**Kick-off: wafer transfer arm with hand-over stage**

Makers of photoresist coater and developer tracks need a compact unit that takes a 200 mm wafer from a hand-over stage and sets it down in the next station. We sell through dealers, whose technicians fit and service it on site. Plan for 300 a year.

**The job**
- Wafer: 200 ± 0.2 mm, 53 g, held from below.
- A neighbouring arm drops the wafer on our stage up to 2 mm off centre. It must then lie within 1.5 mm of centre.
- Station centre: 336 mm left of stage centre. The wafer enters along a straight line, in at most 1.5 s.
- Wafers rest 243 mm above the mounting face at both places. Lift: 20 mm at 50 mm/s.
- The carried wafer must be levelled on site to suit the station.

**Fit, measured from the centre of the bolt pattern**
- Four M5 bolts on 165 x 166 mm; two 4 mm dowels 63 mm to the right, 22 and 71 mm to the rear.
- Stage centre 11 mm to the right.
- Fixed parts within 230 mm wide and 260 mm deep. Moving arm, tubes and leads no more than 310 mm to the front. Height 285 mm with the lift up.
- The host's setting gauge needs an upright face on the right side, 75 mm to the front, with a ledge 117.5 mm above the mounting face.
- Mass at most 6 kg, so that one technician can place it.

**Supplies and signals**
- Dry air at 0.4 MPa from two five-port valves; pressurised parts must hold 0.7 MPa.
- Vacuum at -60 kPa.
- 24 V DC, 0.2 A in all.
- The host needs a signal at each end of each motion, and one for a wafer on the stage.

**Surroundings and service**
- Clean room with solvent vapour, behind interlocked doors.
- A technician must renew wearing parts with hand tools and find the arm's line again without measuring equipment.

# The design

**What the brief demands**

The wafer weighs only 0.053 x 9.81 = 0.52 N. Reach, straightness and clean stopping decide the design, not payload. The worst load is a blocked pad while the lift comes down.

**Getting 336 mm of straight travel from a 230 mm unit**

1. *Two equal links.* A plain, single-stage slide needs a body longer than its 336 mm stroke, but fixed parts may be only 230 mm wide. A single swinging link fits but carries the wafer in an arc. Two equal links, with the elbow turning twice as far as the shoulder and the other way, keep the pad on a straight line and fold into the free room in front.

2. *Links of 140 mm, shoulder 63 mm left of the stage centre.* The pad stands 280 x sin(swing) from the shoulder. From +13° to -77° it runs from 63 mm right to 273 mm left, 336 mm in all. Links of 136.5 mm would have to be dead straight to reach the station; 140 mm stops 13° short of that.

3. *Air for both motions.* End switches and wafer sensor take 170 of the 200 mA. The 0.03 x 24 = 0.7 W left over cannot raise a 20 N head at 50 mm/s, which takes 1 W before losses. Two valves allow two driven motions, lift and swing, so the elbow must follow mechanically.

**Making the elbow follow**

4. *A 2:1 toothed belt inside the upper arm.* A 36-tooth pulley stands still on an 8 mm spindle that passes through the hollow shoulder shaft. The elbow shaft has 18 teeth. Full swing torque puts 0.32 N m on the elbow, so the belt pulls 0.32 / 0.0086 = 37 N. An idler on the belt's back tensions it.

5. *Elbow bearings for a blocked pad.* Two 10 x 19 x 5 bearings stand 21 mm apart, centre to centre. Coming down, the lift pulls with 0.4 x (314 - 79) = 94 N and adds 20 N of weight, so a blocked pad takes 114 N. At its outer edge that puts 114 x 155 / 21 = 841 N on each, against a catalogue static rating near 840 N: no margin. Larger bearings or a wider spacing must be drawn before release. The shaft's 8 mm spigot sees 350 MPa, so it is 7075-T6, good for about 500 MPa; 6061-T6 would yield.

**Swinging and stopping without a motor**

6. *Two single-acting rack pistons, one each side of a 20-tooth pinion, module 0.8.* One double-acting rack would need an air port at the rear, where the lift guide closes the housing. Each 16 mm piston gives 0.4 x 201 = 80 N, or 0.64 N m at 8 mm radius, and about 0.52 N m after seal drag. Moving parts of roughly 0.01 kg m² need 0.13 N m to reach 75°/s in 0.1 s. Travel is 12.6 mm.

7. *Stops act on the arm's own cam.* The arm is screwed and dowelled to the cam's sleeve, so no shaft joint lies between arm and stop. Each nose first meets a shock absorber, then a screw with a switch inside. Air holds it there, so gear backlash does not set the end position.

**Lifting without a tilting head**

8. *A 20 mm cylinder with a 10 mm rod.* It pushes up with 0.4 x 314 = 126 N, about 112 N after drag, against a head and arm of about 20 N.

9. *One 12 mm ball rail guides alone.* Its two blocks stand 36 mm apart, centre to centre. A floating collar gives the rod 0.5 mm of side play, so rod and rail do not fight. Both lift stops are centred on the line of thrust.

10. *Four jack screws under the column* level the arm, and so the wafer, without moving the stage.

**Catching and holding the wafer**

11. *Seven acetal teeth round a pocket of 100.4 mm radius.* Their 30° slopes open to 102.7 mm, which catches a wafer 2 mm off centre. The widest gap is 114°, so a nominal wafer can shift 0.4 / cos 57° = 0.7 mm, and the smallest 0.9 mm. The wafer's rounded edge meets the slope a little above the ledge, which adds up to 0.3 mm.

12. *A 30 mm vacuum pad.* Its 25 mm cup holds with 0.06 x 491 = 29 N. With the lift down its face is at 235 mm, and at 255 mm with the lift up. A lifted wafer clears the teeth by 8 mm.

13. *A C-shaped stage.* Pad and forearm pass through its opening. One side plate and two thin walls carry it. A small block on the side plate serves the setting gauge.

**Materials and processes at 300 a year**

- Aluminium 6061-T6, milled: frame, housings and arm. It keeps the mass down, and no mould or die is justified. Shapes need flat gripping faces and corners a cutter can reach.
- Piston bores: honed 0.02 mm over, hard anodised to size and polished. Each mouth through which a seal enters has a cone.
- Shafts, pistons, pulleys and gland: turned, with mating diameters cut in one chucking where possible.
- Stand walls: 2 mm stainless steel 304, laser-cut and bent once, to resist solvent.
- Hoods, front cover, arm lid and the column's side panels: laser-cut 5052 sheet; the hoods are then bent.
- Wafer guides: milled acetal, so that no metal touches the wafer's edge.
- Bought: rail, bearings, belt, idler roller, bushes, seals, absorbers, switches, sensor, fittings and screws.

**Tubes and leads**

- Four 4 mm air tubes, each line with a speed controller. The two swing tubes ride with the head.
- One vacuum tube hangs in a free loop to the forearm; a covered channel leads on to the pad.
- Four end switches and a capacitive wafer sensor draw at most 4 x 40 + 10 = 170 mA.

**Order of assembly**

1. Build cylinder, piston, gland and cover; couple the carriage to the rod.
2. Build the swing drive aside. A 3 mm pin holds each rack while the pinion enters.
3. Fit it to the carriage, then add rail post, foot and head plate.
4. Screw the upper arm to the cam. Insert spindle and large pulley, and clamp the spindle under the carriage.
5. Lay in the belt; fit elbow cap, upper bearing, idler roller and lid.
6. Clamp the forearm while a 3 mm pin stands through forearm, upper arm and head plate.
7. Set the column on the base, level it, and add hoods and cover.
8. Build the stand, then route tubes and leads.

**Service**

- Tension: swing the arm out, lift the lid and move the idler.
- New belt: elbow cap, shaft and forearm lift out together; the spindle stays.
- The same 3 mm pin finds the forearm's line again.

**Check against the brief**

- Straight travel, 336 mm: met.
- Crossing in 1.5 s: 90 / 75 = 1.2 s plus ramps; to be tested.
- Lift, 20 mm, with wafers resting at 243 mm: met, the pad's face goes from 235 to 255 mm. Speed, 50 mm/s: set at the controllers, to be tested.
- Catching 2 mm off centre: met, the slopes leave 102.7 - 100.1 - 0.2 = 2.4 mm.
- Resting within 1.5 mm: missed at worst. The smallest wafer shifts about 1.2 mm, and play in the guides' screw holes adds 0.2 / cos 57° = 0.4 mm. The guides need dowels.
- Levelling on site: done with the jack screws, but the column's dowels have 0.03 mm of play over 7 mm, which allows only about 0.2° each way; whether that suits every station is to be tested; if not, the foot needs wider dowel holes.
- Bolt pattern, dowels and stage position: met, drawn at the brief's sizes.
- Gauge faces: drawn at 75 and 117.5 mm, but the block's screws leave 0.2 mm of play; it needs dowels too.
- Fixed parts: met, 205 x 230 mm.
- Room to the front: about 275 mm to the vacuum loop with the arm folded; how the loose loop hangs at both ends of travel is to be tested.
- Height: met, 256 mm with a lifted wafer.
- Mass: estimated at 4.8 kg; to be weighed.
- 0.7 MPa: hoop stress is 0.7 x 16 / (2 x 3) = 1.9 MPa in the housing's 3 mm side wall. The whole circuit is to be proof-tested.
- Current and signals: met, 170 mA.
- Clean-room running: particle count to be tested.
- Solvent vapour: not shown for the NBR seals, TPU belt and ABS sensor housing. The buyer must name the solvents before these are settled.
- Service by hand tools and pin: provided for the belt; a way to renew rack seals and pressed-in bearings must be worked out. All to be tried by a technician.

**Weak spots**

- The stops act at only 15.5 mm radius. At the stage, 0.02 mm at a stop moves the pad 0.35 mm, so setting needs patience.
- The long spindle twists: the pad gives about 0.3 mm per newton of side force. Settling is to be tested.
- The lift has no brake and sinks if air is lost, which can drop a carried wafer onto the teeth. The UP port needs a pilot-operated check valve, not in the model yet.
- A raised forearm would strike a wafer resting on the stage. The host may bring it there only when the sensor shows the stage empty; the buyer has yet to confirm this interlock.

design.py (build123d, millimetres) builds the pieces and their assembly, and ends with product, the parts list, where each made piece names the folder of its shop programs. Its other words: bodies: what moves as one, the first standing still; joins: how the copies of a body hold; joints: a tree, each at 0 in the pose drawn; stops: copies that meet at the end of a range; couples: gears, screws, belts and cables; followers: pushed along until they touch; cables: drawn only; order: each copy with the way it comes from, and how far; show: about six seconds of the product at work; part_of: the larger machine; in_place: wound, tied or threaded where it sits; yearly: how many are made in a year; spec: the ratings, loads, sizes and flows of such a product; drives: what moves each axis; tools: tool points with their payload. Part 1 of 4:

FILE: design.py
"""Pneumatic transfer arm for 200 mm wafers, with its hand-over stage.

A cylinder lifts the head 20 mm on a ball rail. In the head two rack pistons swing the upper arm through
90 degrees; a 2:1 belt turns the forearm against it, so that the vacuum pad runs along a straight line.
"""
import math
from collections import namedtuple
from functools import cache

from build123d import *

# ---------------------------------------------------------------- base and stage
BASE_W, BASE_T = 174, 8
BASE_D = 180
MID_Y = BASE_D / 2                                  # the line along which the wafer travels
HOST_X, HOST_Y = 82.5, 7                            # four holes for the host's M5 bolts
BASE_WINDOW, BASE_WINDOW_X = (62, 108), 21
STAND_RIGHT, STAND_TOP = 78, 220
SIDE_T = 8
DOWEL_TIGHT, DOWEL_SLIP = 2.98, 3.04                # holes for 3 m6 dowels
SIDE_X, SIDE_H = STAND_RIGHT - SIDE_T / 2, STAND_TOP - BASE_T
SIDE_WINDOW, SIDE_WINDOW_Z = (98, 29), 142.5
SIDE_FOOT_Y, SIDE_PIN_Y = (20, MID_Y, 160), (40, 140)
SIDE_TOP_Y, STAGE_PIN_Y = (45, MID_Y, 135), (66, 114)
WALL_T, WALL_BEND = 2, 2
WALL_LOW, WALL_KNEE, WALL_TOP_LEFT = 1, (-17.5, 35), 13
WALL_FLANGE, WALL_CLIP = 12, (11, 7)                # the flange's reach, and its clipped corner
WALL_WINDOW_D, WALL_WINDOWS = 31, [(38, 50 + 46 * i) for i in range(4)]
WALL_TIE_D, WALL_TIES = 5, [(20, 199), (11, 149)]
WALL_EDGE_Z = (57, 117, 177)
WALL_FOOT_X, WALL_FOOT_Z = (25, 55), 4.5            # screws behind the tubes
FLANGE_X, FLANGE_Y = (23, 53), 7.5
EARTH_Y, EARTH_Z = 6, 41
TAB, TAB_Y, TAB_Z, TAB_PITCH = (10, 18, 10), 24, 120.5, 9
TAB_LIP = (1, 2)                                    # along its lower front edge

WAFER_X, WAFER_R = 11, 100.4                        # SEMI M1 200 mm wafer, with 0.4 of play
STAGE_R, STAGE_T, STAGE_FLAT = 115, 8, 101
STAGE_THROAT = 46                                   # room for the pad
LIMB_KNEE, LIMB_END, LIMB_R, LIMB_ANGLE = -72, -103, 92, 159              # the rear limb curls on round the wafer, behind the arm
STAGE_NOSE, STAGE_NOSE_ANGLE = -11, 15              # this edge lies beside the forearm at the hand-over
STAGE_TOP = STAND_TOP + STAGE_T
STAGE_SLOTS = [((-13.5, 65), 27, 5), ((-1.5, 51.5), 25, 4)]
LEAD_HOLE = (45, 34)
SENSOR, SENSOR_AT, SENSOR_PITCH, SENSOR_LEDGE = (50, 20, 10), (0, 58), 42, 5          # flat capacitive sensor, type E2K-F
GUIDE_R, GUIDE_IN, GUIDE_T, TOOTH_Z = 112.5, 97.5, 10, 19
REAR_T = 7                                          # the rear guide's bar, behind the stage's edge
LEDGE_Z, LEAD_IN = 15, 30                           # the ledge that the wafer's rim lies on, 2 above the raised upper arm and 5 above the sensor
TOOTH_ANGLES, TOOTH_ARC = (-89.5, -59, -27), 1.7
GUIDE_SCREW_R, GUIDE_SCREW_ANGLES = 107, (-74, -43)
REAR_TOOTH_ANGLES, REAR_SCREW_ANGLES = (54.5, 85, 117, 155), (70, 101, 140)           # no gap between teeth is over 115 degrees

# ---------------------------------------------------------------- column (y counts from its front face)
COL_X, COL_Y, HALF = -52, 14, 33.5
AXIS_Y = MID_Y - COL_Y                              # the shoulder
FOOT_Z, FOOT_T, LEDGE, FOOT_NOTCH = 12, 9, 10, 8    # the notch clears the head of a host bolt
PULL_X, JACK_X = 7, 22.5
JACK_SEAT = (6, 3)                                  # hardened pads in the base, under the jack screws
COLUMN_PINS = [(-28, 45), (28, 100)]                # 4 mm dowels, on which the foot slides as it is levelled
PLATE_T = 2
BARREL_Z, BARREL_H, PORT_X, PORT_Z = FOOT_Z + FOOT_T, 58, 19.5, 39
COVER_Z, COVER_T = BARREL_Z + BARREL_H, 7
BARREL_D, LOW_PORT_Z = 32, 5.3
BARREL_HALF, BORE_Y = HALF - PLATE_T, BARREL_D / 2
BORE, ROD, STROKE = 20, 10, 20
COAT_ROOM, SEAL_LEAD, SEAL_SLOPE = 0.02, 1.2, 30    # piston bores are honed so much over, for their hard anodising; the cone by which a seal enters
BARREL_BOLTS = [(x, y) for x in (-24, 24) for y in (6, BARREL_D - 6)]
BARREL_PIN = (19.5, BORE_Y)
PLUG_H, PLUG_PILOT, PLUG_RIM = 7, 3, 24
PISTON_Z, PISTON_H = 27, 12
GLAND_H, GLAND_RIM = 17.5, (26, 2)
GLAND_SEAT, GLAND_SEAT_H = 22, 21.5                 # it takes in the DOWN port, so that no seal passes a cross hole
CORD, GROOVE_W, GROOVE = 1.5, 2, 1.2                # grooves for static O-rings of 1.5 cord, 20 % squeeze
SLIDING_GROOVE = 1.33                               # for the lift's two sliding ones, 11 %
FACE_SEAL = (7.2, 1.2)                              # seat of an O-ring 4 x 1.5
LIFT_SWITCHES = [(-10, 7.5), (10, 7.5 + STROKE)]    # their screws, on the barrel's back, 9 below the magnet at each end
SWITCH_WAY, SWITCH_SET = (5.1, 1.5), 5              # each slides so far in a groove, to be set
POST_Y, POST_T, POST_NECK, POST_SHOULDER, POST_H = 114, 10, 14, 64, 164
POST_MID, POST_BACK = POST_Y + POST_T / 2, POST_Y + POST_T
POST_BOLT_X, POST_PIN_X = (-24, 0, 24), (-12, 12)
RAIL_W, RAIL_H, RAIL_L, RAIL_SINK, RAIL_PITCH = 12, 8, 100, 1, 25         # miniature ball rail, size 12
RAIL_SEAT = RAIL_W + 0.06
RAIL_HOLES = [RAIL_PITCH * (i + 0.5) for i in range(4)]
BLOCK, BLOCK_HOLES, BLOCK_Z = (27, 10, 34.7), (20, 15), (110, 146)        # its blocks
PLATE_BARREL, PLATE_POST = [(14, 46)], [(POST_MID, 20), (POST_MID, 52)]   # the side plates' screws
LEAD_WAY, LEAD_WAY_Z = (4.3, 8.6), 14               # the lift switches' leads run forward under the left plate

# ---------------------------------------------------------------- head
CARRIAGE_Z, CARRIAGE_T, RIB_H, RIB_HALF, RECESS_HALF = 86.5, 8, 13.5, 24.5, 14.5
HOOD_T, HOOD_Z, HOOD_TOP = 1, 95, 193
HOOD_BACK = 126
DOWN_STOP_X, SET_Z = 20, 4
STOP_PAD, STOP_PIN, STOP_PIN_HEAD = (10, 2), 6, (9, 2.5)                  # the head comes down on two urethane pads
HOUSING_Z, HOUSING_H, HOUSING_HALF = CARRIAGE_Z + RIB_H, 40, 22.5
HOUSING_FRONT, HOUSING_BACK = 8, 96
HOUSING_BOLTS, HOUSING_PINS = [(x, y) for x in (-18, 18) for y in (42, 67)], [(0, 32), (0, 91)]
RACK_BORE, RACK_X, RACK_Z = 16, 11.5, 20
RACK_SLOPE = 20                                     # its lead-in, ISO 3601-2, for the lip seal and the cap's O-ring
CAP, CAP_BOLTS = (22, 6, 33), [(x, z) for x in (-5.75, 5.75) for z in (-12, 12)]
SLIDE_BOLTS = [(x, z) for x in (-18, 18) for z in (5.5, 34.5)]
SLIDE_PINS = [(-10.5, 8.5), (10.5, 31.5)]
CLIP_Z = (28, 12)                                   # the swing switches' leads, on the housing's left side
MODULE, TEETH, BACKLASH = 0.8, 20, 0.08
PITCH_R, TOOTH_PITCH = MODULE * TEETH / 2, MODULE * math.pi
RACK_LINE = RACK_X - PITCH_R                        # from the rack's axis to its pitch line
RACK_FRONT, RACK_END, RACK_FLAT, RACK_SHIFT = -54, 12.5, -21, 2 * TOOTH_PITCH
RACK_TIMING, TIMING_PIN = -25, 3                    # a setting pin through the housing holds each rack in depth and roll while the pinion goes in
LIP_ROOT, LIP_GROOVE_W, LIP_W = 10, 3, 2.55         # pneumatic lip seal 16 x 10 x 2.55
SHOE_SEAT, SHOE_W, SHOE_L = 4.5, 12, 16             # the shoe behind the teeth takes their side force
SHAFT, SHAFT_BORE, SHAFT_Z, SHAFT_L = 12, 8.5, HOUSING_Z + 3, 97.5
MAIN_BEARING, BEARING_SPAN, PINION = (12, 24, 6, 15.8), 28, (9, 24)       # bearings 6901, and the teeth between them
WAVE_H = 2                                          # room for the wave spring that preloads them
FLAT = 0.4                                          # depth of the flats under set screws
RETAINER, RETAINER_X = (44, 27, 4), 17
CAM_Z, CAM_BOSS, CAM_TOP = SHAFT_Z + BEARING_SPAN + MAIN_BEARING[2], (15, 10), 38.5
CAM_HUB, CAM_NOSE, CAM_BLEND, CAM_SET_Z = 9, 3.5, 5.2, (19, 44)
SLEEVE, SLEEVE_BOLT_R = 24, 9                       # the cam's sleeve rises through the head plate and carries the arm
STOP_WALL_Z, STOP_WALL_Y, STOP_WALL_T, STOP_BOLT_X = HOUSING_Z + HOUSING_H, 57, 10, 6
STOP_X, STOP_Z, ABSORBER_Z, STOP_PIN_X = 15.5, 12, 32, 11                 # an open spanner or a socket has room round each lock nut
STOP_Y, STOP_THREAD, STOP_L = AXIS_Y - CAM_NOSE, (6, 0.75), 30            # the stop screws' tips; each has its switch inside
ABSORBER_STROKE, ABSORBER_SPARE = 4, 1              # the stop screw takes the cam before the plunger bottoms
SLIDE_Z, SLIDE_T, BLOCK_SINK = 96, 7, 1             # the rail blocks lie in a groove
BLOCK_ROOM = 0.3                                    # its left flank lines them up, and its right one stands so far clear
SLIDE_MID = HOUSING_BACK + SLIDE_T / 2
TOP_T, TOP_BOLT_X = 6, 26
TOP_Z = HOOD_TOP - TOP_T
TOP_PIN_X = AXIS_Y - STOP_WALL_Y                    # the dowel that clocks the head plate
BUSH_GRIP, BUSH_PLAY = 0.05, 0.1                    # a polymer bush is so much over its seat, and runs so free once it is pressed in
HOOD_SCREWS = [(STOP_WALL_Y, 155), (SLIDE_MID, 112), (SLIDE_MID, 168)]
FRONT_T, FRONT_X, FRONT_SCREW_Z, FRONT_WINDOW = 1.5, 29.5, (108.5, 178.5), (25.5, 137)
SPINDLE, SPINDLE_GRIP = 8, 12                       # the fixed pulley's spindle, and the length of its foot in the clamp
GRIP_HALF, GRIP_H, GRIP_ENDS = 11, 14, (-26, 13.5)  # that clamp, under the carriage; y counts from the spindle
GRIP_BOLTS, GRIP_PIN = [(x, -14) for x in (-5.5, 5.5)], (0, -22)
GRIP_SLIT, GRIP_ROOT, PINCH_Y = 1, -7, 8

# ---------------------------------------------------------------- arm
LINK = 140                                          # shoulder to elbow, and elbow to pad
SWING = 90
SWING_OUT = round(math.degrees(math.asin((WAFER_X - COL_X) / (2 * LINK))))
SWING_IN = SWING_OUT - SWING
ARM_Z, ARM_H, SHOULDER_R, ELBOW_R, ARM_BLEND = 196, 25, 22, 12, 1
ARM_WALL, ARM_RIM, LID_T = 2, 1.2, 2.5
ARM_DECK, ARM_HUB, ARM_HUB_D = 6, 11, 26            # the case's floor, and the hub on it
PILLAR_R, LID_PILLAR, LID_SHELF = 3, (8, -22), (-7, -90)                  # the lid's screws: one inside the belt, one outside
SETTING_HOLE, SETTING_BOSS = (-7, -71), 3.5         # the setting pin goes through forearm, upper arm and head plate while the arm is folded
ELBOW_BEARING, ELBOW_LIP, ELBOW_SHIM = (10, 19, 5, 12.9), 17, 1           # bearings 6800, one each side of the pulley, and the bore of their shoulders
ELBOW_CAP_Z, ELBOW_CAP_T, ELBOW_CAP_L = 20, 6, 33   # the cap that holds the upper one
ELBOW_CAP_POINTS = [(1 + 0.7 * k, 14 + 7 * k) for k in range(3)]          # its dowel and two screws, on a rib inside the belt
BELT_PITCH, BELT_W, BELT_BACK, BELT_TOOTH = 3, 6, 1.26, 1.14              # belt 3GT
TOOTH_R, TIP_R = 0.85, 0.25                         # its teeth fill the pulleys' grooves, without backlash
BIG_TEETH, SMALL_TEETH, PITCH_LINE = 36, 18, 0.38   # its pulleys
BIG_R, SMALL_R = (n * BELT_PITCH / (2 * math.pi) - PITCH_LINE for n in (BIG_TEETH, SMALL_TEETH))
PULLEY_Z, PULLEY_FLANGE, PULLEY_W, BIG_FLANGE_R, SMALL_FLANGE_R = 207.5, 1, 7, 18.5, 9.5
PULLEY_BOSS = (16, 2)                               # on top of the large one
BELT_Z = PULLEY_Z + PULLEY_FLANGE + (PULLEY_W - BELT_W) / 2
IDLER, IDLER_D, IDLER_FLANGE = (-4.2, -46), 20, 22  # flanged roller on the belt's back
IDLER_TRAVEL, IDLER_SCREW = (-5.5, -1.5), (-6.5, 15)                      # from the one x to the other the belt's path changes by 2.9
FORE_Z, FORE_T, FORE_HALF = 223, 9, 7.5
FORE_NOSE, FORE_JAW, SLIT, CLAMP_Y, NIPPLE_Y = 12.5, 4.5, 0.5, -9, 11
FORE_EAR_R = 4.5                                    # round the setting hole, on the far side
STRIP_W, STRIP_T, CHANNEL = 7, 1, (3, 2.5)          # vacuum channel
FORE_TIP_R, PAD_D, PAD_T, PAD_CUP, PAD_SCREW_X = 12, 30, 3, (25, 0.5), 6
PAD_SEAL_R = 9.6                                    # the O-ring under the pad lies outside its screws

# ---------------------------------------------------------------- holes
WAYS = {"+X": (1, 0, 0), "-X": (-1, 0, 0), "+Y": (0, 1, 0), "-Y": (0, -1, 0), "+Z": (0, 0, 1), "-Z": (0, 0, -1)}
COARSE = {2: 0.4, 2.5: 0.45, 3: 0.5, 4: 0.7, 5: 0.8, 6: 1}
POINT = 0.3                                         # a 118 degree drill point, in diameters
M3_HEAD, M4_HEAD, M3_SINK, M25_SINK = (6.5, 3.4), (8, 4.4), 6.8, 5.7
Holes = namedtuple("Holes", "kind name points way d depth through head sink pitch slope", defaults=(False, None, None, None, 45))


def drilled(*sizes, **more):
    return Holes("drill", *sizes, **more)


def reamed(*sizes, **more):
    return Holes("ream", *sizes, **more)


def bored(*sizes, **more):
    """A flat-bottomed seat, finished with a boring head."""
    return Holes("bore", *sizes, **more)


def recessed(*sizes, **more):
    """A flat-bottomed recess, or a large clearance hole."""
    return Holes("recess", *sizes, **more)


def tapped(name, points, way, d, depth, pitch=None, **more):
    return Holes("tap", name, points, way, d, depth, pitch=pitch or COARSE[d], **more)


def sealed(h, slope=SEAL_SLOPE):
    """The same hole, with the cone that a seal needs at its mouth."""
    return h._replace(sink=round(h.d) + SEAL_LEAD, slope=slope)


def pilot(h):
    """Diameter and depth of the drill that goes before a tap or a reamer."""
    if h.kind == "tap":
        return round(round((h.d - h.pitch) * 20) / 20, 2), h.depth + 3 * h.pitch
    return (round((h.d - (0.15 if h.d < 5 else 0.2)) * 20) / 20, h.depth + 1) if h.kind == "ream" else (h.d, h.depth)


def lead_in(h):
    """Diameter of the chamfer at a hole's mouth."""
    return h.sink or {"ream": h.d + 0.6, "bore": h.d + 0.8}.get(h.kind)


def mouths(h, below=0):
    """Places at the holes, with z pointing out of them."""
    way = Vector(WAYS[h.way])
    return [Plane(Vector(p) + way * below, z_dir=-way).location for p in h.points]


def cut_holes(table):
    for h in table:
        r, top = h.d / 2, h.head[1] if h.head else 0
        side = [(0, 0), (h.head[0] / 2, 0), (h.head[0] / 2, top)] if h.head else [(0, 0)]
        side += [(lead_in(h) / 2, top), (r, top + (lead_in(h) / 2 - r) / math.tan(math.radians(h.slope)))] if lead_in(h) else [(r, top)]
        side.append((r, h.depth))
        core, deep = pilot(h)
        if h.through or h.kind in ("bore", "recess"):
            side.append((0, h.depth))
        else:
            side += [(core / 2, h.depth), (core / 2, deep)] * (deep > h.depth) + [(0, deep + POINT * core)]
        with Locations(*mouths(h)):
            add(Solid.revolve(Face(Wire.make_polygon([(a, 0, -b) for a, b in side])), 360, Axis.Z), mode=Mode.SUBTRACT)


def polar(r, angle):
    return r * math.cos(math.radians(angle)), r * math.sin(math.radians(angle))


def slab(x0, x1, y0, y1, z0, z1, mode=Mode.ADD):
    with Locations((x0, y0, z0)):
        Box(x1 - x0, y1 - y0, z1 - z0, align=Align.MIN, mode=mode)


def rod(d, z0, z1, mode=Mode.ADD, at=(0, 0)):
    with Locations((*at, (z0 + z1) / 2)):
        Cylinder(d / 2, z1 - z0, mode=mode)


def hexagon(flats, z0, z1, mode=Mode.ADD):
    extrude(Pos(0, 0, z0) * Face(Wire.make_polygon([polar(flats / math.sqrt(3), 60 * i) for i in range(6)])), z1 - z0, dir=(0, 0, 1), mode=mode)


def spin(outside, inside=None):
    """Revolves (diameter, z) points about z."""
    back = inside[::-1] if inside else [(0, outside[-1][1]), (0, outside[0][1])]
    revolve(Face(Wire.make_polygon([(d / 2, 0, z) for d, z in outside + back])), Axis.Z)


def groove(d, root, z, width=GROOVE_W):
    return [(d, z), (root, z), (root, z + width), (d, z + width)]


def corners_at(sketch, *points):
    return [v for v in sketch.vertices() if any(math.dist((v.X, v.Y), p) < 0.01 for p in points)]


def rear_face(y):
    """An upright sketch plane whose x and y are the piece's x and z; it extrudes toward the front."""
    return Plane.XZ.offset(-y)


# ================================================================ base and stage
FOOT_ENDS = (-LEDGE / 2, POST_BACK + LEDGE / 2)
BASE_BOLTS = drilled("side plate screws", [(SIDE_X, y, 0) for y in SIDE_FOOT_Y], "+Z", 4.5, BASE_T, through=True, head=M4_HEAD)
BASE_PINS = reamed("side plate dowels", [(SIDE_X, y, BASE_T) for y in SIDE_PIN_Y], "-Z", DOWEL_TIGHT, 5)
BASE_SEATS = recessed("jack seats", [(COL_X + x, COL_Y + y, BASE_T) for x in (-JACK_X, JACK_X) for y in FOOT_ENDS], "-Z", JACK_SEAT[0] + 0.1, JACK_SEAT[1])
BASE_COLUMN_PINS = reamed("column dowels", [(COL_X + x, COL_Y + y, BASE_T) for x, y in COLUMN_PINS], "-Z", DOWEL_TIGHT + 1, 5)
BASE_HOLES = [
    drilled("host bolts", [(x, y, BASE_T) for x in (-HOST_X, HOST_X) for y in (HOST_Y, BASE_D - HOST_Y)], "-Z", 5.5, BASE_T, through=True),
    reamed("host dowels", [(63, y, BASE_T) for y in (112, 161)], "-Z", 4, BASE_T, through=True),
    tapped("column screws", [(COL_X + x, COL_Y + y, BASE_T) for x in (-PULL_X, PULL_X) for y in FOOT_ENDS], "-Z", 4, BASE_T, through=True),
    tapped("front wall screws", [(x, 0, WALL_FOOT_Z) for x in WALL_FOOT_X], "+Y", 3, 7.5),
    tapped("rear wall screws", [(x, BASE_D, WALL_FOOT_Z) for x in WALL_FOOT_X], "-Y", 3, 7.5),
    BASE_BOLTS, BASE_PINS, BASE_SEATS, BASE_COLUMN_PINS]


def make_base_plate(holes=BASE_HOLES):
    with BuildPart() as p:
        with BuildSketch():
            Rectangle(BASE_W, BASE_D, align=(Align.CENTER, Align.MIN))
            with Locations((BASE_WINDOW_X, MID_Y)):
                RectangleRounded(*BASE_WINDOW, 7, mode=Mode.SUBTRACT)
        extrude(amount=BASE_T)
        cut_holes(holes)
    return p.part


SIDE_EARTH = tapped("earth screw", [(SIDE_T / 2, EARTH_Y, EARTH_Z - BASE_T)], "-X", 3, SIDE_T, through=True)
SIDE_PINS = reamed("stage dowels", [(0, y, SIDE_H) for y in STAGE_PIN_Y], "-Z", DOWEL_TIGHT, 5)
SIDE_HOLES = [
    tapped("base screws", [(0, y, 0) for y in SIDE_FOOT_Y], "+Z", 4, 10),
    reamed("base dowels", [(0, y, 0) for y in SIDE_PIN_Y], "+Z", DOWEL_SLIP, 6),
    tapped("stage screws", [(0, y, SIDE_H) for y in SIDE_TOP_Y], "-Z", 4, 10),
    tapped("front wall screws", [(0, 0, z - BASE_T) for z in WALL_EDGE_Z], "+Y", 3, 7.5),
    tapped("rear wall screws", [(0, BASE_D, z - BASE_T) for z in WALL_EDGE_Z], "-Y", 3, 7.5),
    tapped("datum tab screws", [(SIDE_T / 2, TAB_Y + s * TAB_PITCH / 2, TAB_Z - BASE_T) for s in (-1, 1)], "-X", 3, SIDE_T, through=True),
    SIDE_EARTH, SIDE_PINS]


def make_side_plate(holes=SIDE_HOLES):
    with BuildPart() as p:
        with BuildSketch(Plane.YZ):
            Rectangle(BASE_D, SIDE_H, align=Align.MIN)
            with Locations((MID_Y, SIDE_WINDOW_Z - BASE_T)):
                RectangleRounded(*SIDE_WINDOW, 5.5, mode=Mode.SUBTRACT)
        extrude(amount=SIDE_T / 2, both=True)
        cut_holes(holes)
    return p.part


WALL_BEND_Z, WALL_BEND_Y = STAND_TOP - WALL_T - WALL_BEND, WALL_T + WALL_BEND
WALL_OUTLINE = [(WALL_KNEE[0], WALL_LOW), (STAND_RIGHT, WALL_LOW), (STAND_RIGHT, WALL_BEND_Z), (WALL_TOP_LEFT, WALL_BEND_Z), WALL_KNEE]
FLANGE_OUTLINE = [(WALL_TOP_LEFT, WALL_BEND_Y), (STAND_RIGHT, WALL_BEND_Y), (STAND_RIGHT, WALL_FLANGE - WALL_CLIP[1]),
                  (STAND_RIGHT - WALL_CLIP[0], WALL_FLANGE), (WALL_TOP_LEFT, WALL_FLANGE)]
WALL_SCREWS = drilled("screws", [(SIDE_X, -WALL_T, z) for z in WALL_EDGE_Z], "+Y", 3.4, WALL_T, through=True)
WALL_FOOT_SCREWS = drilled("foot screws", [(x, -WALL_T, WALL_FOOT_Z) for x in WALL_FOOT_X], "+Y", 3.4, WALL_T, through=True)
FLANGE_SCREWS = drilled("stage screws", [(x, -FLANGE_Y, STAND_TOP - WALL_T) for x in FLANGE_X], "+Z", 3.4, WALL_T, through=True)


def make_front_wall():
    with BuildPart() as p:
        with BuildSketch(Plane.XZ):
            Polygon(*WALL_OUTLINE, align=None)
            with Locations(*WALL_WINDOWS):
                Circle(WALL_WINDOW_D / 2, mode=Mode.SUBTRACT)
            with Locations(*WALL_TIES):
                Circle(WALL_TIE_D / 2, mode=Mode.SUBTRACT)
        extrude(amount=WALL_T)
        revolve(p.faces().sort_by(Axis.Z)[-1], Axis((0, -WALL_BEND_Y, WALL_BEND_Z), (1, 0, 0)), 90)
        with BuildSketch(Plane.XY.offset(STAND_TOP - WALL_T)):
            Polygon(*[(x, -y) for x, y in FLANGE_OUTLINE[::-1]], align=None)
        extrude(amount=WALL_T)
        cut_holes([WALL_SCREWS, WALL_FOOT_SCREWS, FLANGE_SCREWS])
    return p.part


def make_rear_wall():
    with BuildPart() as p:
        add(make_front_wall())
        mirror(about=Plane.XZ, mode=Mode.REPLACE)
    return p.part


STAGE_BOLTS = drilled("side plate screws", [(SIDE_X - WAFER_X, y - MID_Y, STAGE_T) for y in SIDE_TOP_Y], "-Z", 4.5, STAGE_T, through=True, head=M4_HEAD)
STAGE_HOLES = [
    STAGE_BOLTS,
    reamed("side plate dowels", [(SIDE_X - WAFER_X, y - MID_Y, STAGE_T) for y in STAGE_PIN_Y], "-Z", DOWEL_SLIP, STAGE_T, through=True),
    tapped("wall screws", [(x - WAFER_X, s * (MID_Y + FLANGE_Y), STAGE_T) for x in FLANGE_X for s in (-1, 1)], "-Z", 3, STAGE_T, through=True),
    tapped("guide screws", [(*polar(GUIDE_SCREW_R, a), STAGE_T) for a in GUIDE_SCREW_ANGLES + REAR_SCREW_ANGLES], "-Z", 3, STAGE_T, through=True),
    tapped("sensor screws", [(SENSOR_AT[0] + s * SENSOR_PITCH / 2, SENSOR_AT[1], STAGE_T) for s in (-1, 1)], "-Z", 2.5, STAGE_T, through=True),
    drilled("teaching jig", [(87, y, STAGE_T) for y in (-31, 31)], "-Z", 8.5, STAGE_T, through=True),
    drilled("sensor lead", [(*LEAD_HOLE, STAGE_T)], "-Z", 10, STAGE_T, through=True)]


def make_stage_plate(holes=STAGE_HOLES):
    nose_y = -math.sqrt(STAGE_R ** 2 - STAGE_NOSE ** 2)
    slope = math.tan(math.radians(STAGE_NOSE_ANGLE))
    knee, beyond = (LIMB_KNEE, STAGE_THROAT), polar(STAGE_R + 10, LIMB_ANGLE)
    with BuildPart() as p:
        with BuildSketch() as s:
            Circle(STAGE_R)
            with Locations((STAGE_FLAT, 0)):
                Rectangle(STAGE_R, 2 * STAGE_R, align=(Align.MIN, Align.CENTER), mode=Mode.SUBTRACT)
            with Locations((LIMB_END, 0)):
                Rectangle(STAGE_R, 2 * STAGE_R, align=(Align.MAX, Align.CENTER), mode=Mode.SUBTRACT)
            Polygon((beyond[0], nose_y - 10), (STAGE_NOSE - 10 * slope, nose_y - 10), (STAGE_NOSE - nose_y * slope, 0),
                    (0, STAGE_THROAT), knee, polar(LIMB_R, LIMB_ANGLE), beyond, align=None, mode=Mode.SUBTRACT)
            Circle(STAGE_THROAT, mode=Mode.SUBTRACT)
            fillet(corners_at(s, knee), 10)
            for centre, length, width in STAGE_SLOTS:
                with Locations(centre):
                    SlotOverall(length, width, mode=Mode.SUBTRACT)
        extrude(amount=STAGE_T)
        cut_holes(holes)
    return p.part


GUIDE_SCREWS, REAR_SCREWS = (drilled("screws", [(*polar(GUIDE_SCREW_R, a), thick) for a in angles], "-Z", 3.4, thick, through=True, head=M3_HEAD)
                             for angles, thick in ((GUIDE_SCREW_ANGLES, GUIDE_T), (REAR_SCREW_ANGLES, REAR_T)))


def make_wafer_guide(holes=(GUIDE_SCREWS,), teeth=TOOTH_ANGLES, thick=GUIDE_T):
    def radial(angle):
        return Plane.XZ.rotated((0, 0, angle))

    crest = WAFER_R + (TOOTH_Z - LEDGE_Z) * math.tan(math.radians(LEAD_IN))
    with BuildPart() as p:
        with BuildSketch(radial(teeth[0])):
            Polygon((GUIDE_IN, 0), (GUIDE_R, 0), (GUIDE_R, thick), (GUIDE_IN, thick), align=None)
        revolve(axis=Axis.Z, revolution_arc=teeth[-1] + TOOTH_ARC - teeth[0])
        for angle in teeth:
            with BuildSketch(radial(angle)):
                Polygon((GUIDE_IN, thick), (GUIDE_R, thick), (GUIDE_R, TOOTH_Z), (crest, TOOTH_Z), (WAFER_R, LEDGE_Z), (GUIDE_IN, LEDGE_Z), align=None)
            revolve(axis=Axis.Z, revolution_arc=TOOTH_ARC)
        cut_holes(holes)
    return p.part


def make_rear_guide(holes=(REAR_SCREWS,)):
    return make_wafer_guide(holes, REAR_TOOTH_ANGLES, REAR_T)


TAB_SCREWS = drilled("screws", [(TAB[0], s * TAB_PITCH / 2, 0) for s in (-1, 1)], "-X", 3.4, TAB[0], through=True, head=M3_HEAD)


def make_datum_tab(holes=(TAB_SCREWS,), lip=TAB_LIP[1]):
    with BuildPart() as p:
        Box(*TAB, align=(Align.MIN, Align.CENTER, Align.CENTER))
        slab(0, TAB[0], -TAB[1] / 2 - TAB_LIP[0], 0, -TAB[2] / 2, lip - TAB[2] / 2)
        cut_holes(holes)
    return p.part


# ================================================================ lift
FOOT_PULLS = drilled("pull screws", [(x, y, FOOT_T) for x in (-PULL_X, PULL_X) for y in FOOT_ENDS], "-Z", 4.5, FOOT_T, through=True)
FOOT_JACKS = tapped("jack screws", [(x, y, FOOT_T) for x in (-JACK_X, JACK_X) for y in FOOT_ENDS], "-Z", 3, FOOT_T, through=True)
FOOT_BOLTS = drilled("barrel and post screws", [(*b, 0) for b in BARREL_BOLTS] + [(x, POST_MID, 0) for x in POST_BOLT_X], "+Z", 4.5, FOOT_T, through=True, head=M4_HEAD)
FOOT_PINS = reamed("dowels", [(*BARREL_PIN, FOOT_T)] + [(x, POST_MID, FOOT_T) for x in POST_PIN_X], "-Z", DOWEL_TIGHT, 5)
FOOT_HOLES = [FOOT_PULLS, FOOT_JACKS, FOOT_BOLTS, FOOT_PINS, bored("end plug pilot", [(0, BORE_Y, FOOT_T)], "-Z", PLUG_RIM, PLUG_PILOT),
              reamed("base dowels", [(*b, FOOT_T) for b in COLUMN_PINS], "-Z", DOWEL_SLIP + 1, FOOT_T, through=True)]


def make_foot_plate(holes=FOOT_HOLES):
    """It stands on four jack screws, by which the arm is levelled, and is drawn down by four more."""
    notch = (FOOT_NOTCH - HALF, 0)
    with BuildPart() as p:
        with BuildSketch() as s:
            Polygon((-HALF, 0), notch, (notch[0], -LEDGE), (HALF, -LEDGE), (HALF, POST_BACK + LEDGE), (-HALF, POST_BACK + LEDGE), align=None)
            fillet(corners_at(s, notch), 5.5)
            with Locations((0, (BARREL_D + POST_Y) / 2)):
                RectangleRounded(46, 68, 7, mode=Mode.SUBTRACT)
        extrude(amount=FOOT_T)
        cut_holes(holes)
    return p.part


# The UP port feeds the room under the piston by way of a down hole; the DOWN port feeds the room above it.
BARREL_PORTS = tapped("M5 ports", [(x, 0, PORT_Z) for x in (-PORT_X, PORT_X)], "+Y", 5, 5)
BARREL_PLUGS = [tapped("lower plug", [(-BARREL_HALF, BORE_Y, LOW_PORT_Z)], "+X", 3, 5), tapped("upper plug", [(BARREL_HALF, BORE_Y, PORT_Z)], "-X", 3, 5)]
BARREL_BORE = sealed(reamed("cylinder bore", [(0, BORE_Y, BARREL_H)], "-Z", BORE + COAT_ROOM, BARREL_H, through=True, head=(GLAND_SEAT - 0.3, GLAND_SEAT_H)))
BARREL_MOUTH = sealed(Holes("lead", "end plug", [(0, BORE_Y, 0)], "+Z", BARREL_BORE.d, BARREL_H, through=True))
BARREL_HOLES = [
    BARREL_BORE, BARREL_MOUTH, sealed(bored("gland seat", BARREL_BORE.points, "-Z", GLAND_SEAT, GLAND_SEAT_H)),
    tapped("cover screws", [(*b, BARREL_H) for b in BARREL_BOLTS], "-Z", 4, 9),
    tapped("foot screws", [(*b, 0) for b in BARREL_BOLTS], "+Z", 4, 9),
    reamed("foot dowel", [(*BARREL_PIN, 0)], "+Z", DOWEL_SLIP, 6),
    drilled("down hole", [(-PORT_X, BORE_Y, 0)], "+Z", 3.5, PORT_Z + 1.5, head=FACE_SEAL),
    BARREL_PORTS, *BARREL_PLUGS,
    drilled("port passages", BARREL_PORTS.points, "+Y", 2.5, BORE_Y + 1),
    *[drilled("cross passage", h.points, h.way, 2.5, BARREL_HALF - BORE / 2 + 1) for h in BARREL_PLUGS],
    tapped("switch screws", [(x, BARREL_D - SWITCH_WAY[1], z) for x, z in LIFT_SWITCHES], "-Y", 2, 5),
    tapped("left plate screws", [(-BARREL_HALF, *b) for b in PLATE_BARREL], "+X", 3, 7.5),
    tapped("right plate screws", [(BARREL_HALF, *b) for b in PLATE_BARREL], "-X", 3, 7.5)]


def make_lift_barrel(holes=BARREL_HOLES):
    with BuildPart() as p:
        slab(-BARREL_HALF, BARREL_HALF, 0, BARREL_D, 0, BARREL_H)
        slab(-BARREL_HALF, LEAD_WAY[0] - BARREL_HALF, 0, BARREL_D, LEAD_WAY_Z - LEAD_WAY[1] / 2, LEAD_WAY_Z + LEAD_WAY[1] / 2, Mode.SUBTRACT)
        for x, _ in LIFT_SWITCHES:
            slab(x - SWITCH_WAY[0] / 2, x + SWITCH_WAY[0] / 2, BARREL_D - SWITCH_WAY[1], BARREL_D, 0, BARREL_H, Mode.SUBTRACT)
        cut_holes(holes)
    return p.part


SPIGOT, SEAL_ROOT = BORE - 0.04, BORE - 2 * GROOVE
PLUG_SEAL, PISTON_SEAL, GLAND_SEAL, ROD_SEAL = 4, 1.3, 3, 13              # where the grooves begin
PLUG_SHAPE = [(PLUG_RIM - 0.84, 0), (PLUG_RIM - 0.04, 0.4), (PLUG_RIM - 0.04, PLUG_PILOT), (SPIGOT, PLUG_PILOT),
              *groove(SPIGOT, SEAL_ROOT, PLUG_SEAL), (SPIGOT, PLUG_H - 0.3), (SPIGOT - 0.6, PLUG_H)]


def make_end_plug():
    with BuildPart() as p:
        spin(PLUG_SHAPE)
    return p.part


PISTON_D, WEAR_RING, MAGNET_RING, ROD_THREAD = BORE - 0.3, (18, 4.6, 3), (14, 19, 3), 6
ROD_RELIEF = (4.6, 2.5)                             # an O-ring in the thread's relief keeps the air from passing along the thread
STUD_SEAT = recessed("stud seal", [(0, 0, PISTON_H)], "-Z", ROD_RELIEF[0] + 2 * GROOVE, ROD_RELIEF[1], sink=7.8, slope=SEAL_SLOPE)
PISTON_SHAPE = [(PISTON_D - 0.6, 0), (PISTON_D, 0.3), *groove(PISTON_D, BORE - 2 * SLIDING_GROOVE, PISTON_SEAL), *groove(PISTON_D, *WEAR_RING),
                (PISTON_D, PISTON_H - MAGNET_RING[2]), (MAGNET_RING[0] - 0.06, PISTON_H - MAGNET_RING[2]),
                (MAGNET_RING[0] - 0.06, PISTON_H - 0.3), (MAGNET_RING[0] - 0.66, PISTON_H)]


def make_lift_piston():
    with BuildPart() as p:
        spin(PISTON_SHAPE)
        rod(ROD_THREAD, 0, PISTON_H, Mode.SUBTRACT)
        cut_holes([STUD_SEAT])
    return p.part


ROD_Z, ROD_STUD, ROD_D = PISTON_Z + PISTON_H, 11, ROD - 0.04
ROD_L = CARRIAGE_Z - ROD_Z
ROD_FLATS = (8, ROD_L - 5.5, ROD_L - 1.5)           # for a spanner: across, from, to
ROD_NECK = (9.4, ROD_L - 6)                         # they lie in a neck that the rod seal passes without touching
ROD_SHAPE = [(ROD_THREAD - 1.4, -ROD_STUD), (ROD_THREAD, 0.7 - ROD_STUD), *groove(ROD_THREAD, ROD_RELIEF[0], -ROD_RELIEF[1], ROD_RELIEF[1])[:3],
             (ROD_D - 0.4, 0), (ROD_D, 0.2), (ROD_D, ROD_NECK[1] - 1), ROD_NECK, (ROD_NECK[0], ROD_L - 0.15), (ROD_NECK[0] - 0.3, ROD_L)]
ROD_TAP = tapped("collar screw", [(0, 0, ROD_L)], "-Z", 4, 10)


def make_piston_rod():
    with BuildPart() as p:
        spin(ROD_SHAPE)
        for x in (-ROD_FLATS[0] / 2 - ROD, ROD_FLATS[0] / 2):
            slab(x, x + ROD, -ROD, ROD, *ROD_FLATS[1:], Mode.SUBTRACT)
        cut_holes([ROD_TAP])
    return p.part


GLAND_L, GLAND_D = GLAND_H + GLAND_RIM[1], GLAND_SEAT - 0.04
GLAND_SHAPE = [(GLAND_D - 1, 0), (GLAND_D, 0.5), *groove(GLAND_D, GLAND_SEAT - 2 * GROOVE, GLAND_SEAL), (GLAND_D, GLAND_H), (GLAND_RIM[0], GLAND_H),
               (GLAND_RIM[0], GLAND_L - 0.3), (GLAND_RIM[0] - 0.6, GLAND_L)]
GLAND_BORE = [(ROD + 0.8, 0), (ROD, 0.4), *groove(ROD, ROD_D + 2 * SLIDING_GROOVE, ROD_SEAL), (ROD, GLAND_L)]
BUMPER = (11, 18, COVER_Z - GLAND_H - ROD_Z - STROKE)   # the piston stops on this urethane ring under the gland, in line with its own thrust


def make_rod_gland():
    """Bronze: it is the rod's bush too."""
    with BuildPart() as p:
        spin(GLAND_SHAPE, GLAND_BORE)
    return p.part


STOP_PIN_Z = CARRIAGE_Z - STOP_PIN_HEAD[1]
COVER_BOLTS = drilled("screws", [(*b, COVER_T) for b in BARREL_BOLTS], "-Z", 4.5, COVER_T, through=True, head=M4_HEAD)
COVER_PADS = recessed("stop pads", [(x, BORE_Y, COVER_T) for x in (-DOWN_STOP_X, DOWN_STOP_X)], "-Z", STOP_PAD[0] + 0.5, COVER_Z + COVER_T - STOP_PIN_Z + STOP_PAD[1])
COVER_HOLES = [COVER_BOLTS, COVER_PADS, drilled("rod", [(0, BORE_Y, COVER_T)], "-Z", ROD + 1, COVER_T, through=True),
               recessed("gland rim", [(0, BORE_Y, 0)], "+Z", GLAND_RIM[0] + 0.3, GLAND_RIM[1])]


def make_rod_cover(holes=COVER_HOLES):
    with BuildPart() as p:
        slab(-HALF, HALF, 0, BARREL_D, 0, COVER_T)
        cut_holes(holes)
    return p.part


COLLAR_WEB, COLLAR_T = 6, 2
COLLAR_NECK = COLLAR_WEB + 0.15
COLLAR_H = COLLAR_NECK + COLLAR_T
COLLAR_SHAPE = [(6.4, 0), (7, 0.3), (7, COLLAR_NECK), (13, COLLAR_NECK), (13, COLLAR_H - 0.3), (12.4, COLLAR_H)]
COLLAR_BORE = 4.3


def make_floating_collar():
    """It holds the carriage on the rod with 0.5 of side play and 0.15 of end play, so that the rail alone guides."""
    with BuildPart() as p:
        spin(COLLAR_SHAPE)
        rod(COLLAR_BORE, 0, COLLAR_H, Mode.SUBTRACT)
    return p.part


STOP_PIN_D, STOP_PIN_L = STOP_PIN - 0.03, 12
STOP_PIN_SHAPE = [(STOP_PIN_HEAD[0] - 0.4, 0), (STOP_PIN_HEAD[0], 0.2), STOP_PIN_HEAD, (STOP_PIN_D, STOP_PIN_HEAD[1]), (STOP_PIN_D, STOP_PIN_L - 0.5), (STOP_PIN_D - 1, STOP_PIN_L)]


def make_down_stop_pin():
    """Its flat head bears against the carriage's underside."""
    with BuildPart() as p:
        spin(STOP_PIN_SHAPE)
    return p.part


POST_RAIL = drilled("rail screws", [(0, POST_BACK, POST_SHOULDER + z) for z in RAIL_HOLES], "-Y", 4.5, POST_T, through=True, head=M4_HEAD)
POST_HOLES = [
    POST_RAIL,
    tapped("foot screws", [(x, POST_MID, 0) for x in POST_BOLT_X], "+Z", 4, 9),
    reamed("foot dowels", [(x, POST_MID, 0) for x in POST_PIN_X], "+Z", DOWEL_SLIP, 6),
    tapped("left plate screws", [(-BARREL_HALF, *b) for b in PLATE_POST], "+X", 3, 7.5),
    tapped("right plate screws", [(BARREL_HALF, *b) for b in PLATE_POST], "-X", 3, 7.5)]


def make_rail_post(holes=POST_HOLES):
    with BuildPart() as p:
        with BuildSketch(rear_face(POST_BACK)) as s:
            Rectangle(2 * BARREL_HALF, POST_SHOULDER, align=(Align.CENTER, Align.MIN))
            Rectangle(2 * POST_NECK, POST_H, align=(Align.CENTER, Align.MIN))
            fillet(corners_at(s, (-POST_NECK, POST_SHOULDER), (POST_NECK, POST_SHOULDER)), 4.5)
            with Locations((0, 36)):
                RectangleRounded(36, 38, 6, mode=Mode.SUBTRACT)
        extrude(amount=POST_T)
        slab(-RAIL_SEAT / 2, RAIL_SEAT / 2, POST_Y, POST_Y + RAIL_SINK, 36, POST_H, Mode.SUBTRACT)
        cut_holes(holes)
    return p.part


PLATE_SCREWS = drilled("screws", [(PLATE_T / 2, *b) for b in PLATE_BARREL + PLATE_POST], "-X", 3.4, PLATE_T, through=True)


def make_column_plate(holes=(PLATE_SCREWS,)):
    """Closes one side of the column and braces the rail post."""
    low, step = BARREL_H - 0.3, BARREL_D + 0.5
    with BuildPart() as p:
        with BuildSketch(Plane.YZ):
            Polygon((0, 0), (POST_BACK, 0), (POST_BACK, POST_SHOULDER), (step, POST_SHOULDER), (step, low), (0, low), align=None)
            with Locations((0, 49)):
                SlotOverall(12, 3, mode=Mode.SUBTRACT)
        extrude(amount=PLATE_T / 2, both=True)
        cut_holes(holes)
    return p.part


# ================================================================ head
CARRIAGE_BOLTS = drilled("housing screws", [(*b, 0) for b in HOUSING_BOLTS], "+Z", 4.5, RIB_H, through=True, head=M4_HEAD)
CARRIAGE_PINS = reamed("housing dowels", [(*b, RIB_H) for b in HOUSING_PINS], "-Z", DOWEL_TIGHT, 5)
CARRIAGE_GRIP_PIN = reamed("spindle clamp dowel", [(GRIP_PIN[0], AXIS_Y + GRIP_PIN[1], 0)], "+Z", DOWEL_TIGHT, 5)
CARRIAGE_HOLES = [
    CARRIAGE_BOLTS, CARRIAGE_PINS, CARRIAGE_GRIP_PIN,
    drilled("floating collar", [(0, BORE_Y, RIB_H)], "-Z", 8, RIB_H, through=True, head=(14, RIB_H - COLLAR_WEB)),
    reamed("down stop pins", [(x, BORE_Y, 0) for x in (-DOWN_STOP_X, DOWN_STOP_X)], "+Z", STOP_PIN, RIB_H, through=True),
    reamed("spindle", [(0, AXIS_Y, RIB_H)], "-Z", SPINDLE, RIB_H, through=True),
    tapped("spindle clamp screws", [(x, AXIS_Y + y, 0) for x, y in GRIP_BOLTS], "+Z", 4, 8),
    tapped("stop pin locks", [(x, 0, SET_Z) for x in (-DOWN_STOP_X, DOWN_STOP_X)], "+Y", 3, BORE_Y - 2, head=(6, 3.6))]


def make_carriage(holes=CARRIAGE_HOLES):
    with BuildPart() as p:
        with BuildSketch():
            Rectangle(2 * HALF, HOOD_BACK, align=(Align.CENTER, Align.MIN))
            with Locations((0, HOOD_BACK)):         # the fork that passes the rail post
                RectangleRounded(2 * POST_NECK + 4, 2 * (HOOD_BACK - HOUSING_BACK - 1.5), 4.5, mode=Mode.SUBTRACT)
        extrude(amount=CARRIAGE_T)
        with BuildSketch(Plane.XY.offset(CARRIAGE_T)):
            Rectangle(2 * RIB_HALF, HOUSING_BACK - 0.5, align=(Align.CENTER, Align.MIN))
            RectangleRounded(2 * RECESS_HALF, 10, 4.5, mode=Mode.SUBTRACT)
        extrude(amount=RIB_H - CARRIAGE_T)
        cut_holes(holes)
    return p.part


RACKS = [(x, HOUSING_FRONT, RACK_Z) for x in (-RACK_X, RACK_X)]
RACK_BORES = sealed(reamed("rack bores", RACKS, "+Y", RACK_BORE + COAT_ROOM, HOUSING_BACK - HOUSING_FRONT, through=True), RACK_SLOPE)
HOUSING_STOP_PINS = reamed("stop wall dowels", [(x, STOP_WALL_Y, HOUSING_H) for x in (-STOP_PIN_X, STOP_PIN_X)], "-Z", DOWEL_TIGHT, 5)
HOUSING_SLIDE_PINS = reamed("slide plate dowels", [(x, HOUSING_BACK, z) for x, z in SLIDE_PINS], "-Y", DOWEL_TIGHT, 5)
HOUSING_HOLES = [
    RACK_BORES, HOUSING_STOP_PINS, HOUSING_SLIDE_PINS,
    tapped("cap screws", [(x + a, y, z + b) for x, y, z in RACKS for a, b in CAP_BOLTS], "+Y", 3, 8.5),
    drilled("spindle way", [(0, AXIS_Y, HOUSING_H)], "-Z", 20, HOUSING_H, through=True),
    bored("bearing seats", [(0, AXIS_Y, HOUSING_H)], "-Z", MAIN_BEARING[1], HOUSING_H - (SHAFT_Z - HOUSING_Z)),      # H7: the outer rings slide
    tapped("retainer screws", [(x, AXIS_Y, HOUSING_H) for x in (-RETAINER_X, RETAINER_X)], "-Z", 3, 7.5),
    tapped("stop wall screws", [(x, STOP_WALL_Y, HOUSING_H) for x in (-STOP_BOLT_X, STOP_BOLT_X)], "-Z", 4, 8.5),
    tapped("carriage screws", [(*b, 0) for b in HOUSING_BOLTS], "+Z", 4, 8.5),
    reamed("carriage dowels", [(*b, 0) for b in HOUSING_PINS], "+Z", DOWEL_SLIP, 6),
    tapped("slide plate screws", [(x, HOUSING_BACK, z) for x, z in SLIDE_BOLTS], "-Y", 4, 10.5),
    *[drilled("setting pin", [(s * HOUSING_HALF, AXIS_Y + s * RACK_SHIFT + RACK_TIMING, RACK_Z)], way, TIMING_PIN, 4, through=True) for s, way in ((-1, "+X"), (1, "-X"))],
    drilled("vent", [(HOUSING_HALF, AXIS_Y - 6, 30.5)], "-X", 2.5, 14)]


def make_swing_housing(holes=HOUSING_HOLES):
    with BuildPart() as p:
        slab(-HOUSING_HALF, HOUSING_HALF, HOUSING_FRONT, HOUSING_BACK, 0, HOUSING_H)
        cut_holes(holes)
    return p.part


CAP_SPIGOT, CAP_LEAD = 5, 0.4
CAP_SEAL, CAP_ROOT = 2, RACK_BORE - 2 * GROOVE      # the O-ring's groove begins past the bore's lead-in
CAP_SCREWS = drilled("screws", [(x, -CAP[1], z) for x, z in CAP_BOLTS], "+Y", 3.4, CAP[1], through=True, head=(6, 3))

CAP_PORT = tapped("M5 port", [(0, -CAP[1], 0)], "+Y", 5, CAP[1] + CAP_SPIGOT, through=True)


def make_port_cap(holes=(CAP_SCREWS, CAP_PORT)):
    with BuildPart() as p:
        Box(*CAP, align=(Align.CENTER, Align.MAX, Align.CENTER))
        with BuildSketch(rear_face(CAP_SPIGOT)):
            Circle((RACK_BORE - 0.04) / 2)
        extrude(amount=CAP_SPIGOT)
        chamfer(p.faces().sort_by(Axis.Y)[-1].edges(), CAP_LEAD)
        with BuildSketch(rear_face(CAP_SEAL + GROOVE_W)):
            Circle(RACK_BORE / 2)
            Circle(CAP_ROOT / 2, mode=Mode.SUBTRACT)
        extrude(amount=GROOVE_W, mode=Mode.SUBTRACT)
        cut_holes(holes)
    return p.part


RACK_D, RACK_SEAL, RACK_GAPS = RACK_BORE - 0.3, RACK_FRONT + 3, range(-5, 6)
RACK_WEAR, SHOE_D = (14, RACK_FRONT + 8, 3), RACK_BORE - 0.06
RACK_SHAPE = [(RACK_D - 1, RACK_FRONT), (RACK_D, RACK_FRONT + 0.5), *groove(RACK_D, LIP_ROOT, RACK_SEAL, LIP_GROOVE_W), *groove(RACK_D, *RACK_WEAR),
              (RACK_D, RACK_END - 0.5), (RACK_D - 1, RACK_END)]
RACK_PIN = drilled("setting pin", [(-RACK_D / 2, 0, RACK_TIMING)], "+X", TIMING_PIN, 4)
FLANK = math.tan(math.radians(20))


def make_rack_piston():
    """Along z, teeth toward +x. It runs on its wear ring and shoe, in low-particle grease; the steel stays clear of the bore."""
    tip, root = RACK_LINE + MODULE, RACK_LINE - 1.25 * MODULE
    wide, narrow = (TOOTH_PITCH / 4 + BACKLASH / 2 + (x - RACK_LINE) * FLANK for x in (tip, root))
    with BuildPart() as p:
        spin(RACK_SHAPE)
        slab(tip, RACK_BORE, -RACK_BORE, RACK_BORE, RACK_FLAT, RACK_END, Mode.SUBTRACT)
        with BuildSketch(Plane.XZ):
            with Locations(*[(0, k * TOOTH_PITCH) for k in RACK_GAPS]):
                Polygon((root, -narrow), (tip, -wide), (tip, wide), (root, narrow), align=None)
        extrude(amount=RACK_BORE, both=True, mode=Mode.SUBTRACT)
        slab(-RACK_BORE, -SHOE_SEAT, -RACK_BORE, RACK_BORE, -SHOE_L / 2, SHOE_L / 2, Mode.SUBTRACT)
        cut_holes([RACK_PIN])
    return p.part


def make_rack_shoe():
    """The bore keeps it in its seat."""
    with BuildPart() as p:
        with BuildSketch():
            Circle(SHOE_D / 2)
            with Locations((-SHOE_SEAT, 0)):
                Rectangle(RACK_BORE, SHOE_W, align=(Align.MAX, Align.CENTER), mode=Mode.INTERSECT)
        extrude(amount=(SHOE_L - 0.1) / 2, both=True)
    return p.part


def pinion_section():
    """Involute teeth, 20 degrees; a tooth points along x."""
    base, root, tip = PITCH_R * math.cos(math.radians(20)), PITCH_R - 1.25 * MODULE, PITCH_R + MODULE

    def half(r):
        pressure = math.acos(min(base / r, 1))
        return math.degrees((TOOTH_PITCH - 2 * BACKLASH) / (4 * PITCH_R) + FLANK - math.radians(20) - math.tan(pressure) + pressure)

    with BuildSketch() as s:
        with BuildLine():
            for a in (360 / TEETH * k for k in range(TEETH)):
                for side in (-1, 1):
                    Line(polar(root, a + side * half(base)), polar(base, a + side * half(base)))
                    ThreePointArc(*[polar(r, a + side * half(r)) for r in (base, PITCH_R + 0.1, tip)])
                CenterArc((0, 0), tip, a - half(tip), 2 * half(tip))
                CenterArc((0, 0), root, a + half(base), 360 / TEETH - 2 * half(base))
        make_face()
    return s.sketch


JOURNAL, SHAFT_D, SHAFT_COLLAR, PINION_D = SHAFT + 0.005, SHAFT - 0.02, 13.8, 2 * (PITCH_R + MODULE)       # journals k5
PINION_LEAD = (PINION_D - SHAFT_COLLAR) / 2         # the teeth are chamfered to find their way into the racks
JOURNAL_TOP = BEARING_SPAN + MAIN_BEARING[2]
SHAFT_SHAPE = [(JOURNAL - 0.8, 0), (JOURNAL, 0.4), (JOURNAL, MAIN_BEARING[2]), (SHAFT_COLLAR, MAIN_BEARING[2]), (SHAFT_COLLAR, BEARING_SPAN),
               (JOURNAL, BEARING_SPAN), (JOURNAL, JOURNAL_TOP), (SHAFT_D, JOURNAL_TOP), (SHAFT_D, SHAFT_L - 0.5), (SHAFT_D - 1, SHAFT_L)]
SHAFT_FLATS = [(CAM_Z + z - SHAFT_Z - 4, CAM_Z + z - SHAFT_Z + 4) for z in CAM_SET_Z]


def make_pinion_shaft():
    """Hollow: the spindle of the fixed pulley passes through it."""
    with BuildPart() as p:
        spin(SHAFT_SHAPE)
        extrude(Pos(0, 0, PINION[0]) * pinion_section(), PINION[1] - PINION[0], dir=(0, 0, 1))
        revolve(Face(Wire.make_polygon([(SHAFT_COLLAR / 2 + r, 0, PINION[0] + z) for r, z in ((0, 0), (2 * PINION_LEAD, 0), (2 * PINION_LEAD,) * 2)])), Axis.Z, mode=Mode.SUBTRACT)
        rod(SHAFT_BORE, 0, SHAFT_L, Mode.SUBTRACT)
        for low, high in SHAFT_FLATS:
            slab(-SHAFT, SHAFT, SHAFT / 2 - FLAT, SHAFT, low, high, Mode.SUBTRACT)
    return p.part


RETAINER_SCREWS = drilled("screws", [(x, 0, RETAINER[2]) for x in (-RETAINER_X, RETAINER_X)], "-Z", 3.4, RETAINER[2], through=True, sink=M3_SINK)
RETAINER_PILOT = STOP_WALL_Z - CAM_Z - WAVE_H
RETAINER_HOLES = [RETAINER_SCREWS, recessed("shaft", [(0, 0, -RETAINER_PILOT)], "+Z", 20, RETAINER[2] + RETAINER_PILOT, through=True)]


def make_bearing_retainer(holes=RETAINER_HOLES):
    with BuildPart() as p:
        with BuildSketch():
            RectangleRounded(*RETAINER[:2], 6)
        extrude(amount=RETAINER[2])
        rod(MAIN_BEARING[1] - 0.2, -RETAINER_PILOT, 0)
        cut_holes(holes)
    return p.part


CAM_NOSES = (-SWING_IN, 180 - SWING_OUT)            # each lies on the axis of its stop at the end of the swing
CAM_H, CAM_R, SLEEVE_D = ARM_Z - CAM_Z, STOP_X + CAM_NOSE, SLEEVE - 0.02
CAM_SHAPE = [(CAM_BOSS[0], 0), CAM_BOSS, (2 * CAM_R + 1, CAM_BOSS[1]), (2 * CAM_R + 1, CAM_TOP), (SLEEVE_D, CAM_TOP), (SLEEVE_D, CAM_H - 0.5), (SLEEVE_D - 1, CAM_H)]
CAM_RUN_OUT = 0.5
CAM_BORE = reamed("shaft", [(0, 0, CAM_H)], "-Z", SHAFT, CAM_H, through=True)
CAM_SETS = [tapped("set screw", [(0, r, z)], "-Y", 5, r - 3.5) for r, z in zip((CAM_R, SLEEVE / 2), CAM_SET_Z)]
CAM_BOLTS = tapped("arm screws", [(*polar(SLEEVE_BOLT_R, 45 + 90 * k), CAM_H) for k in range(4)], "-Z", 3, 6)
CAM_PIN = reamed("arm dowel", [(0, -SLEEVE_BOLT_R, CAM_H)], "-Z", DOWEL_TIGHT, 5)
CAM_HOLES = [CAM_BORE, *CAM_SETS, CAM_BOLTS, CAM_PIN]


def cam_outline():
    """Round noses meet the flat caps of the absorbers, so that the push stays along the plunger all through its stroke."""
    far, near = CAM_HUB + CAM_BLEND, CAM_NOSE + CAM_BLEND
    aside = math.degrees(math.acos((STOP_X ** 2 + far ** 2 - near ** 2) / (2 * STOP_X * far)))
    with BuildSketch() as s:
        with BuildLine():
            ends = []
            for side, a in zip((-1, 1), CAM_NOSES):
                nose, blend, hub = Vector(polar(STOP_X, a)), Vector(polar(far, a + side * aside)), polar(CAM_HUB, a + side * aside)
                neck = nose + (blend - nose) * (CAM_NOSE / near)
                TangentArc(polar(CAM_R, a), neck, tangent=polar(1, a + side * 90))
                TangentArc(hub, neck, tangent=polar(1, a + side * (aside - 90)))
                ends.append(hub)
            ThreePointArc(*[polar(CAM_R, a) for a in (CAM_NOSES[0], sum(CAM_NOSES) / 2, CAM_NOSES[1])])
            ThreePointArc(ends[0], polar(CAM_HUB, sum(CAM_NOSES) / 2 + 180), ends[1])
        make_face()
    return s.sketch


def make_stop_cam(holes=CAM_HOLES):
    """The arm is screwed and dowelled to its sleeve, so that no shaft joint lies between the arm and its stops. Its boss stands on the bearing's inner ring."""
    with BuildPart() as p:
        spin(CAM_SHAPE)
        with BuildSketch():
            Circle(2 * CAM_R)
            add(cam_outline(), mode=Mode.SUBTRACT)
        extrude(amount=CAM_TOP + CAM_RUN_OUT, mode=Mode.SUBTRACT)
        cut_holes(holes)
    return p.part


STOP_WALL_H, STOP_FACE = TOP_Z - STOP_WALL_Z, STOP_WALL_Y - STOP_WALL_T / 2
STOP_BOLTS = drilled("screws", [(x, STOP_WALL_Y, STOP_WALL_H) for x in (-STOP_BOLT_X, STOP_BOLT_X)], "-Z", 4.5, STOP_WALL_H, through=True, head=M4_HEAD)
STOP_SCREWS = tapped("stop screws", [(x, STOP_FACE, STOP_Z) for x in (-STOP_X, STOP_X)], "+Y", STOP_THREAD[0], STOP_WALL_T, pitch=STOP_THREAD[1], through=True)
STOP_ABSORBERS = tapped("shock absorbers", [(x, STOP_FACE, ABSORBER_Z) for x in (-STOP_X, STOP_X)], "+Y", 8, STOP_WALL_T, pitch=1, through=True)
STOP_TOP_PIN = reamed("head plate dowel", [(TOP_PIN_X, STOP_WALL_Y, STOP_WALL_H)], "-Z", DOWEL_TIGHT, 5)
STOP_HOLES = [
    STOP_BOLTS, STOP_SCREWS, STOP_ABSORBERS, STOP_TOP_PIN,
    reamed("housing dowels", [(x, STOP_WALL_Y, 0) for x in (-STOP_PIN_X, STOP_PIN_X)], "+Z", DOWEL_SLIP, 5.5),
    tapped("head plate screws", [(x, STOP_WALL_Y, STOP_WALL_H) for x in (-TOP_BOLT_X, TOP_BOLT_X)], "-Z", 3, 7.5),
    tapped("left hood screw", [(-HALF, STOP_WALL_Y, HOOD_SCREWS[0][1] - STOP_WALL_Z)], "+X", 3, 6.5),
    tapped("right hood screw", [(HALF, STOP_WALL_Y, HOOD_SCREWS[0][1] - STOP_WALL_Z)], "-X", 3, 6.5)]
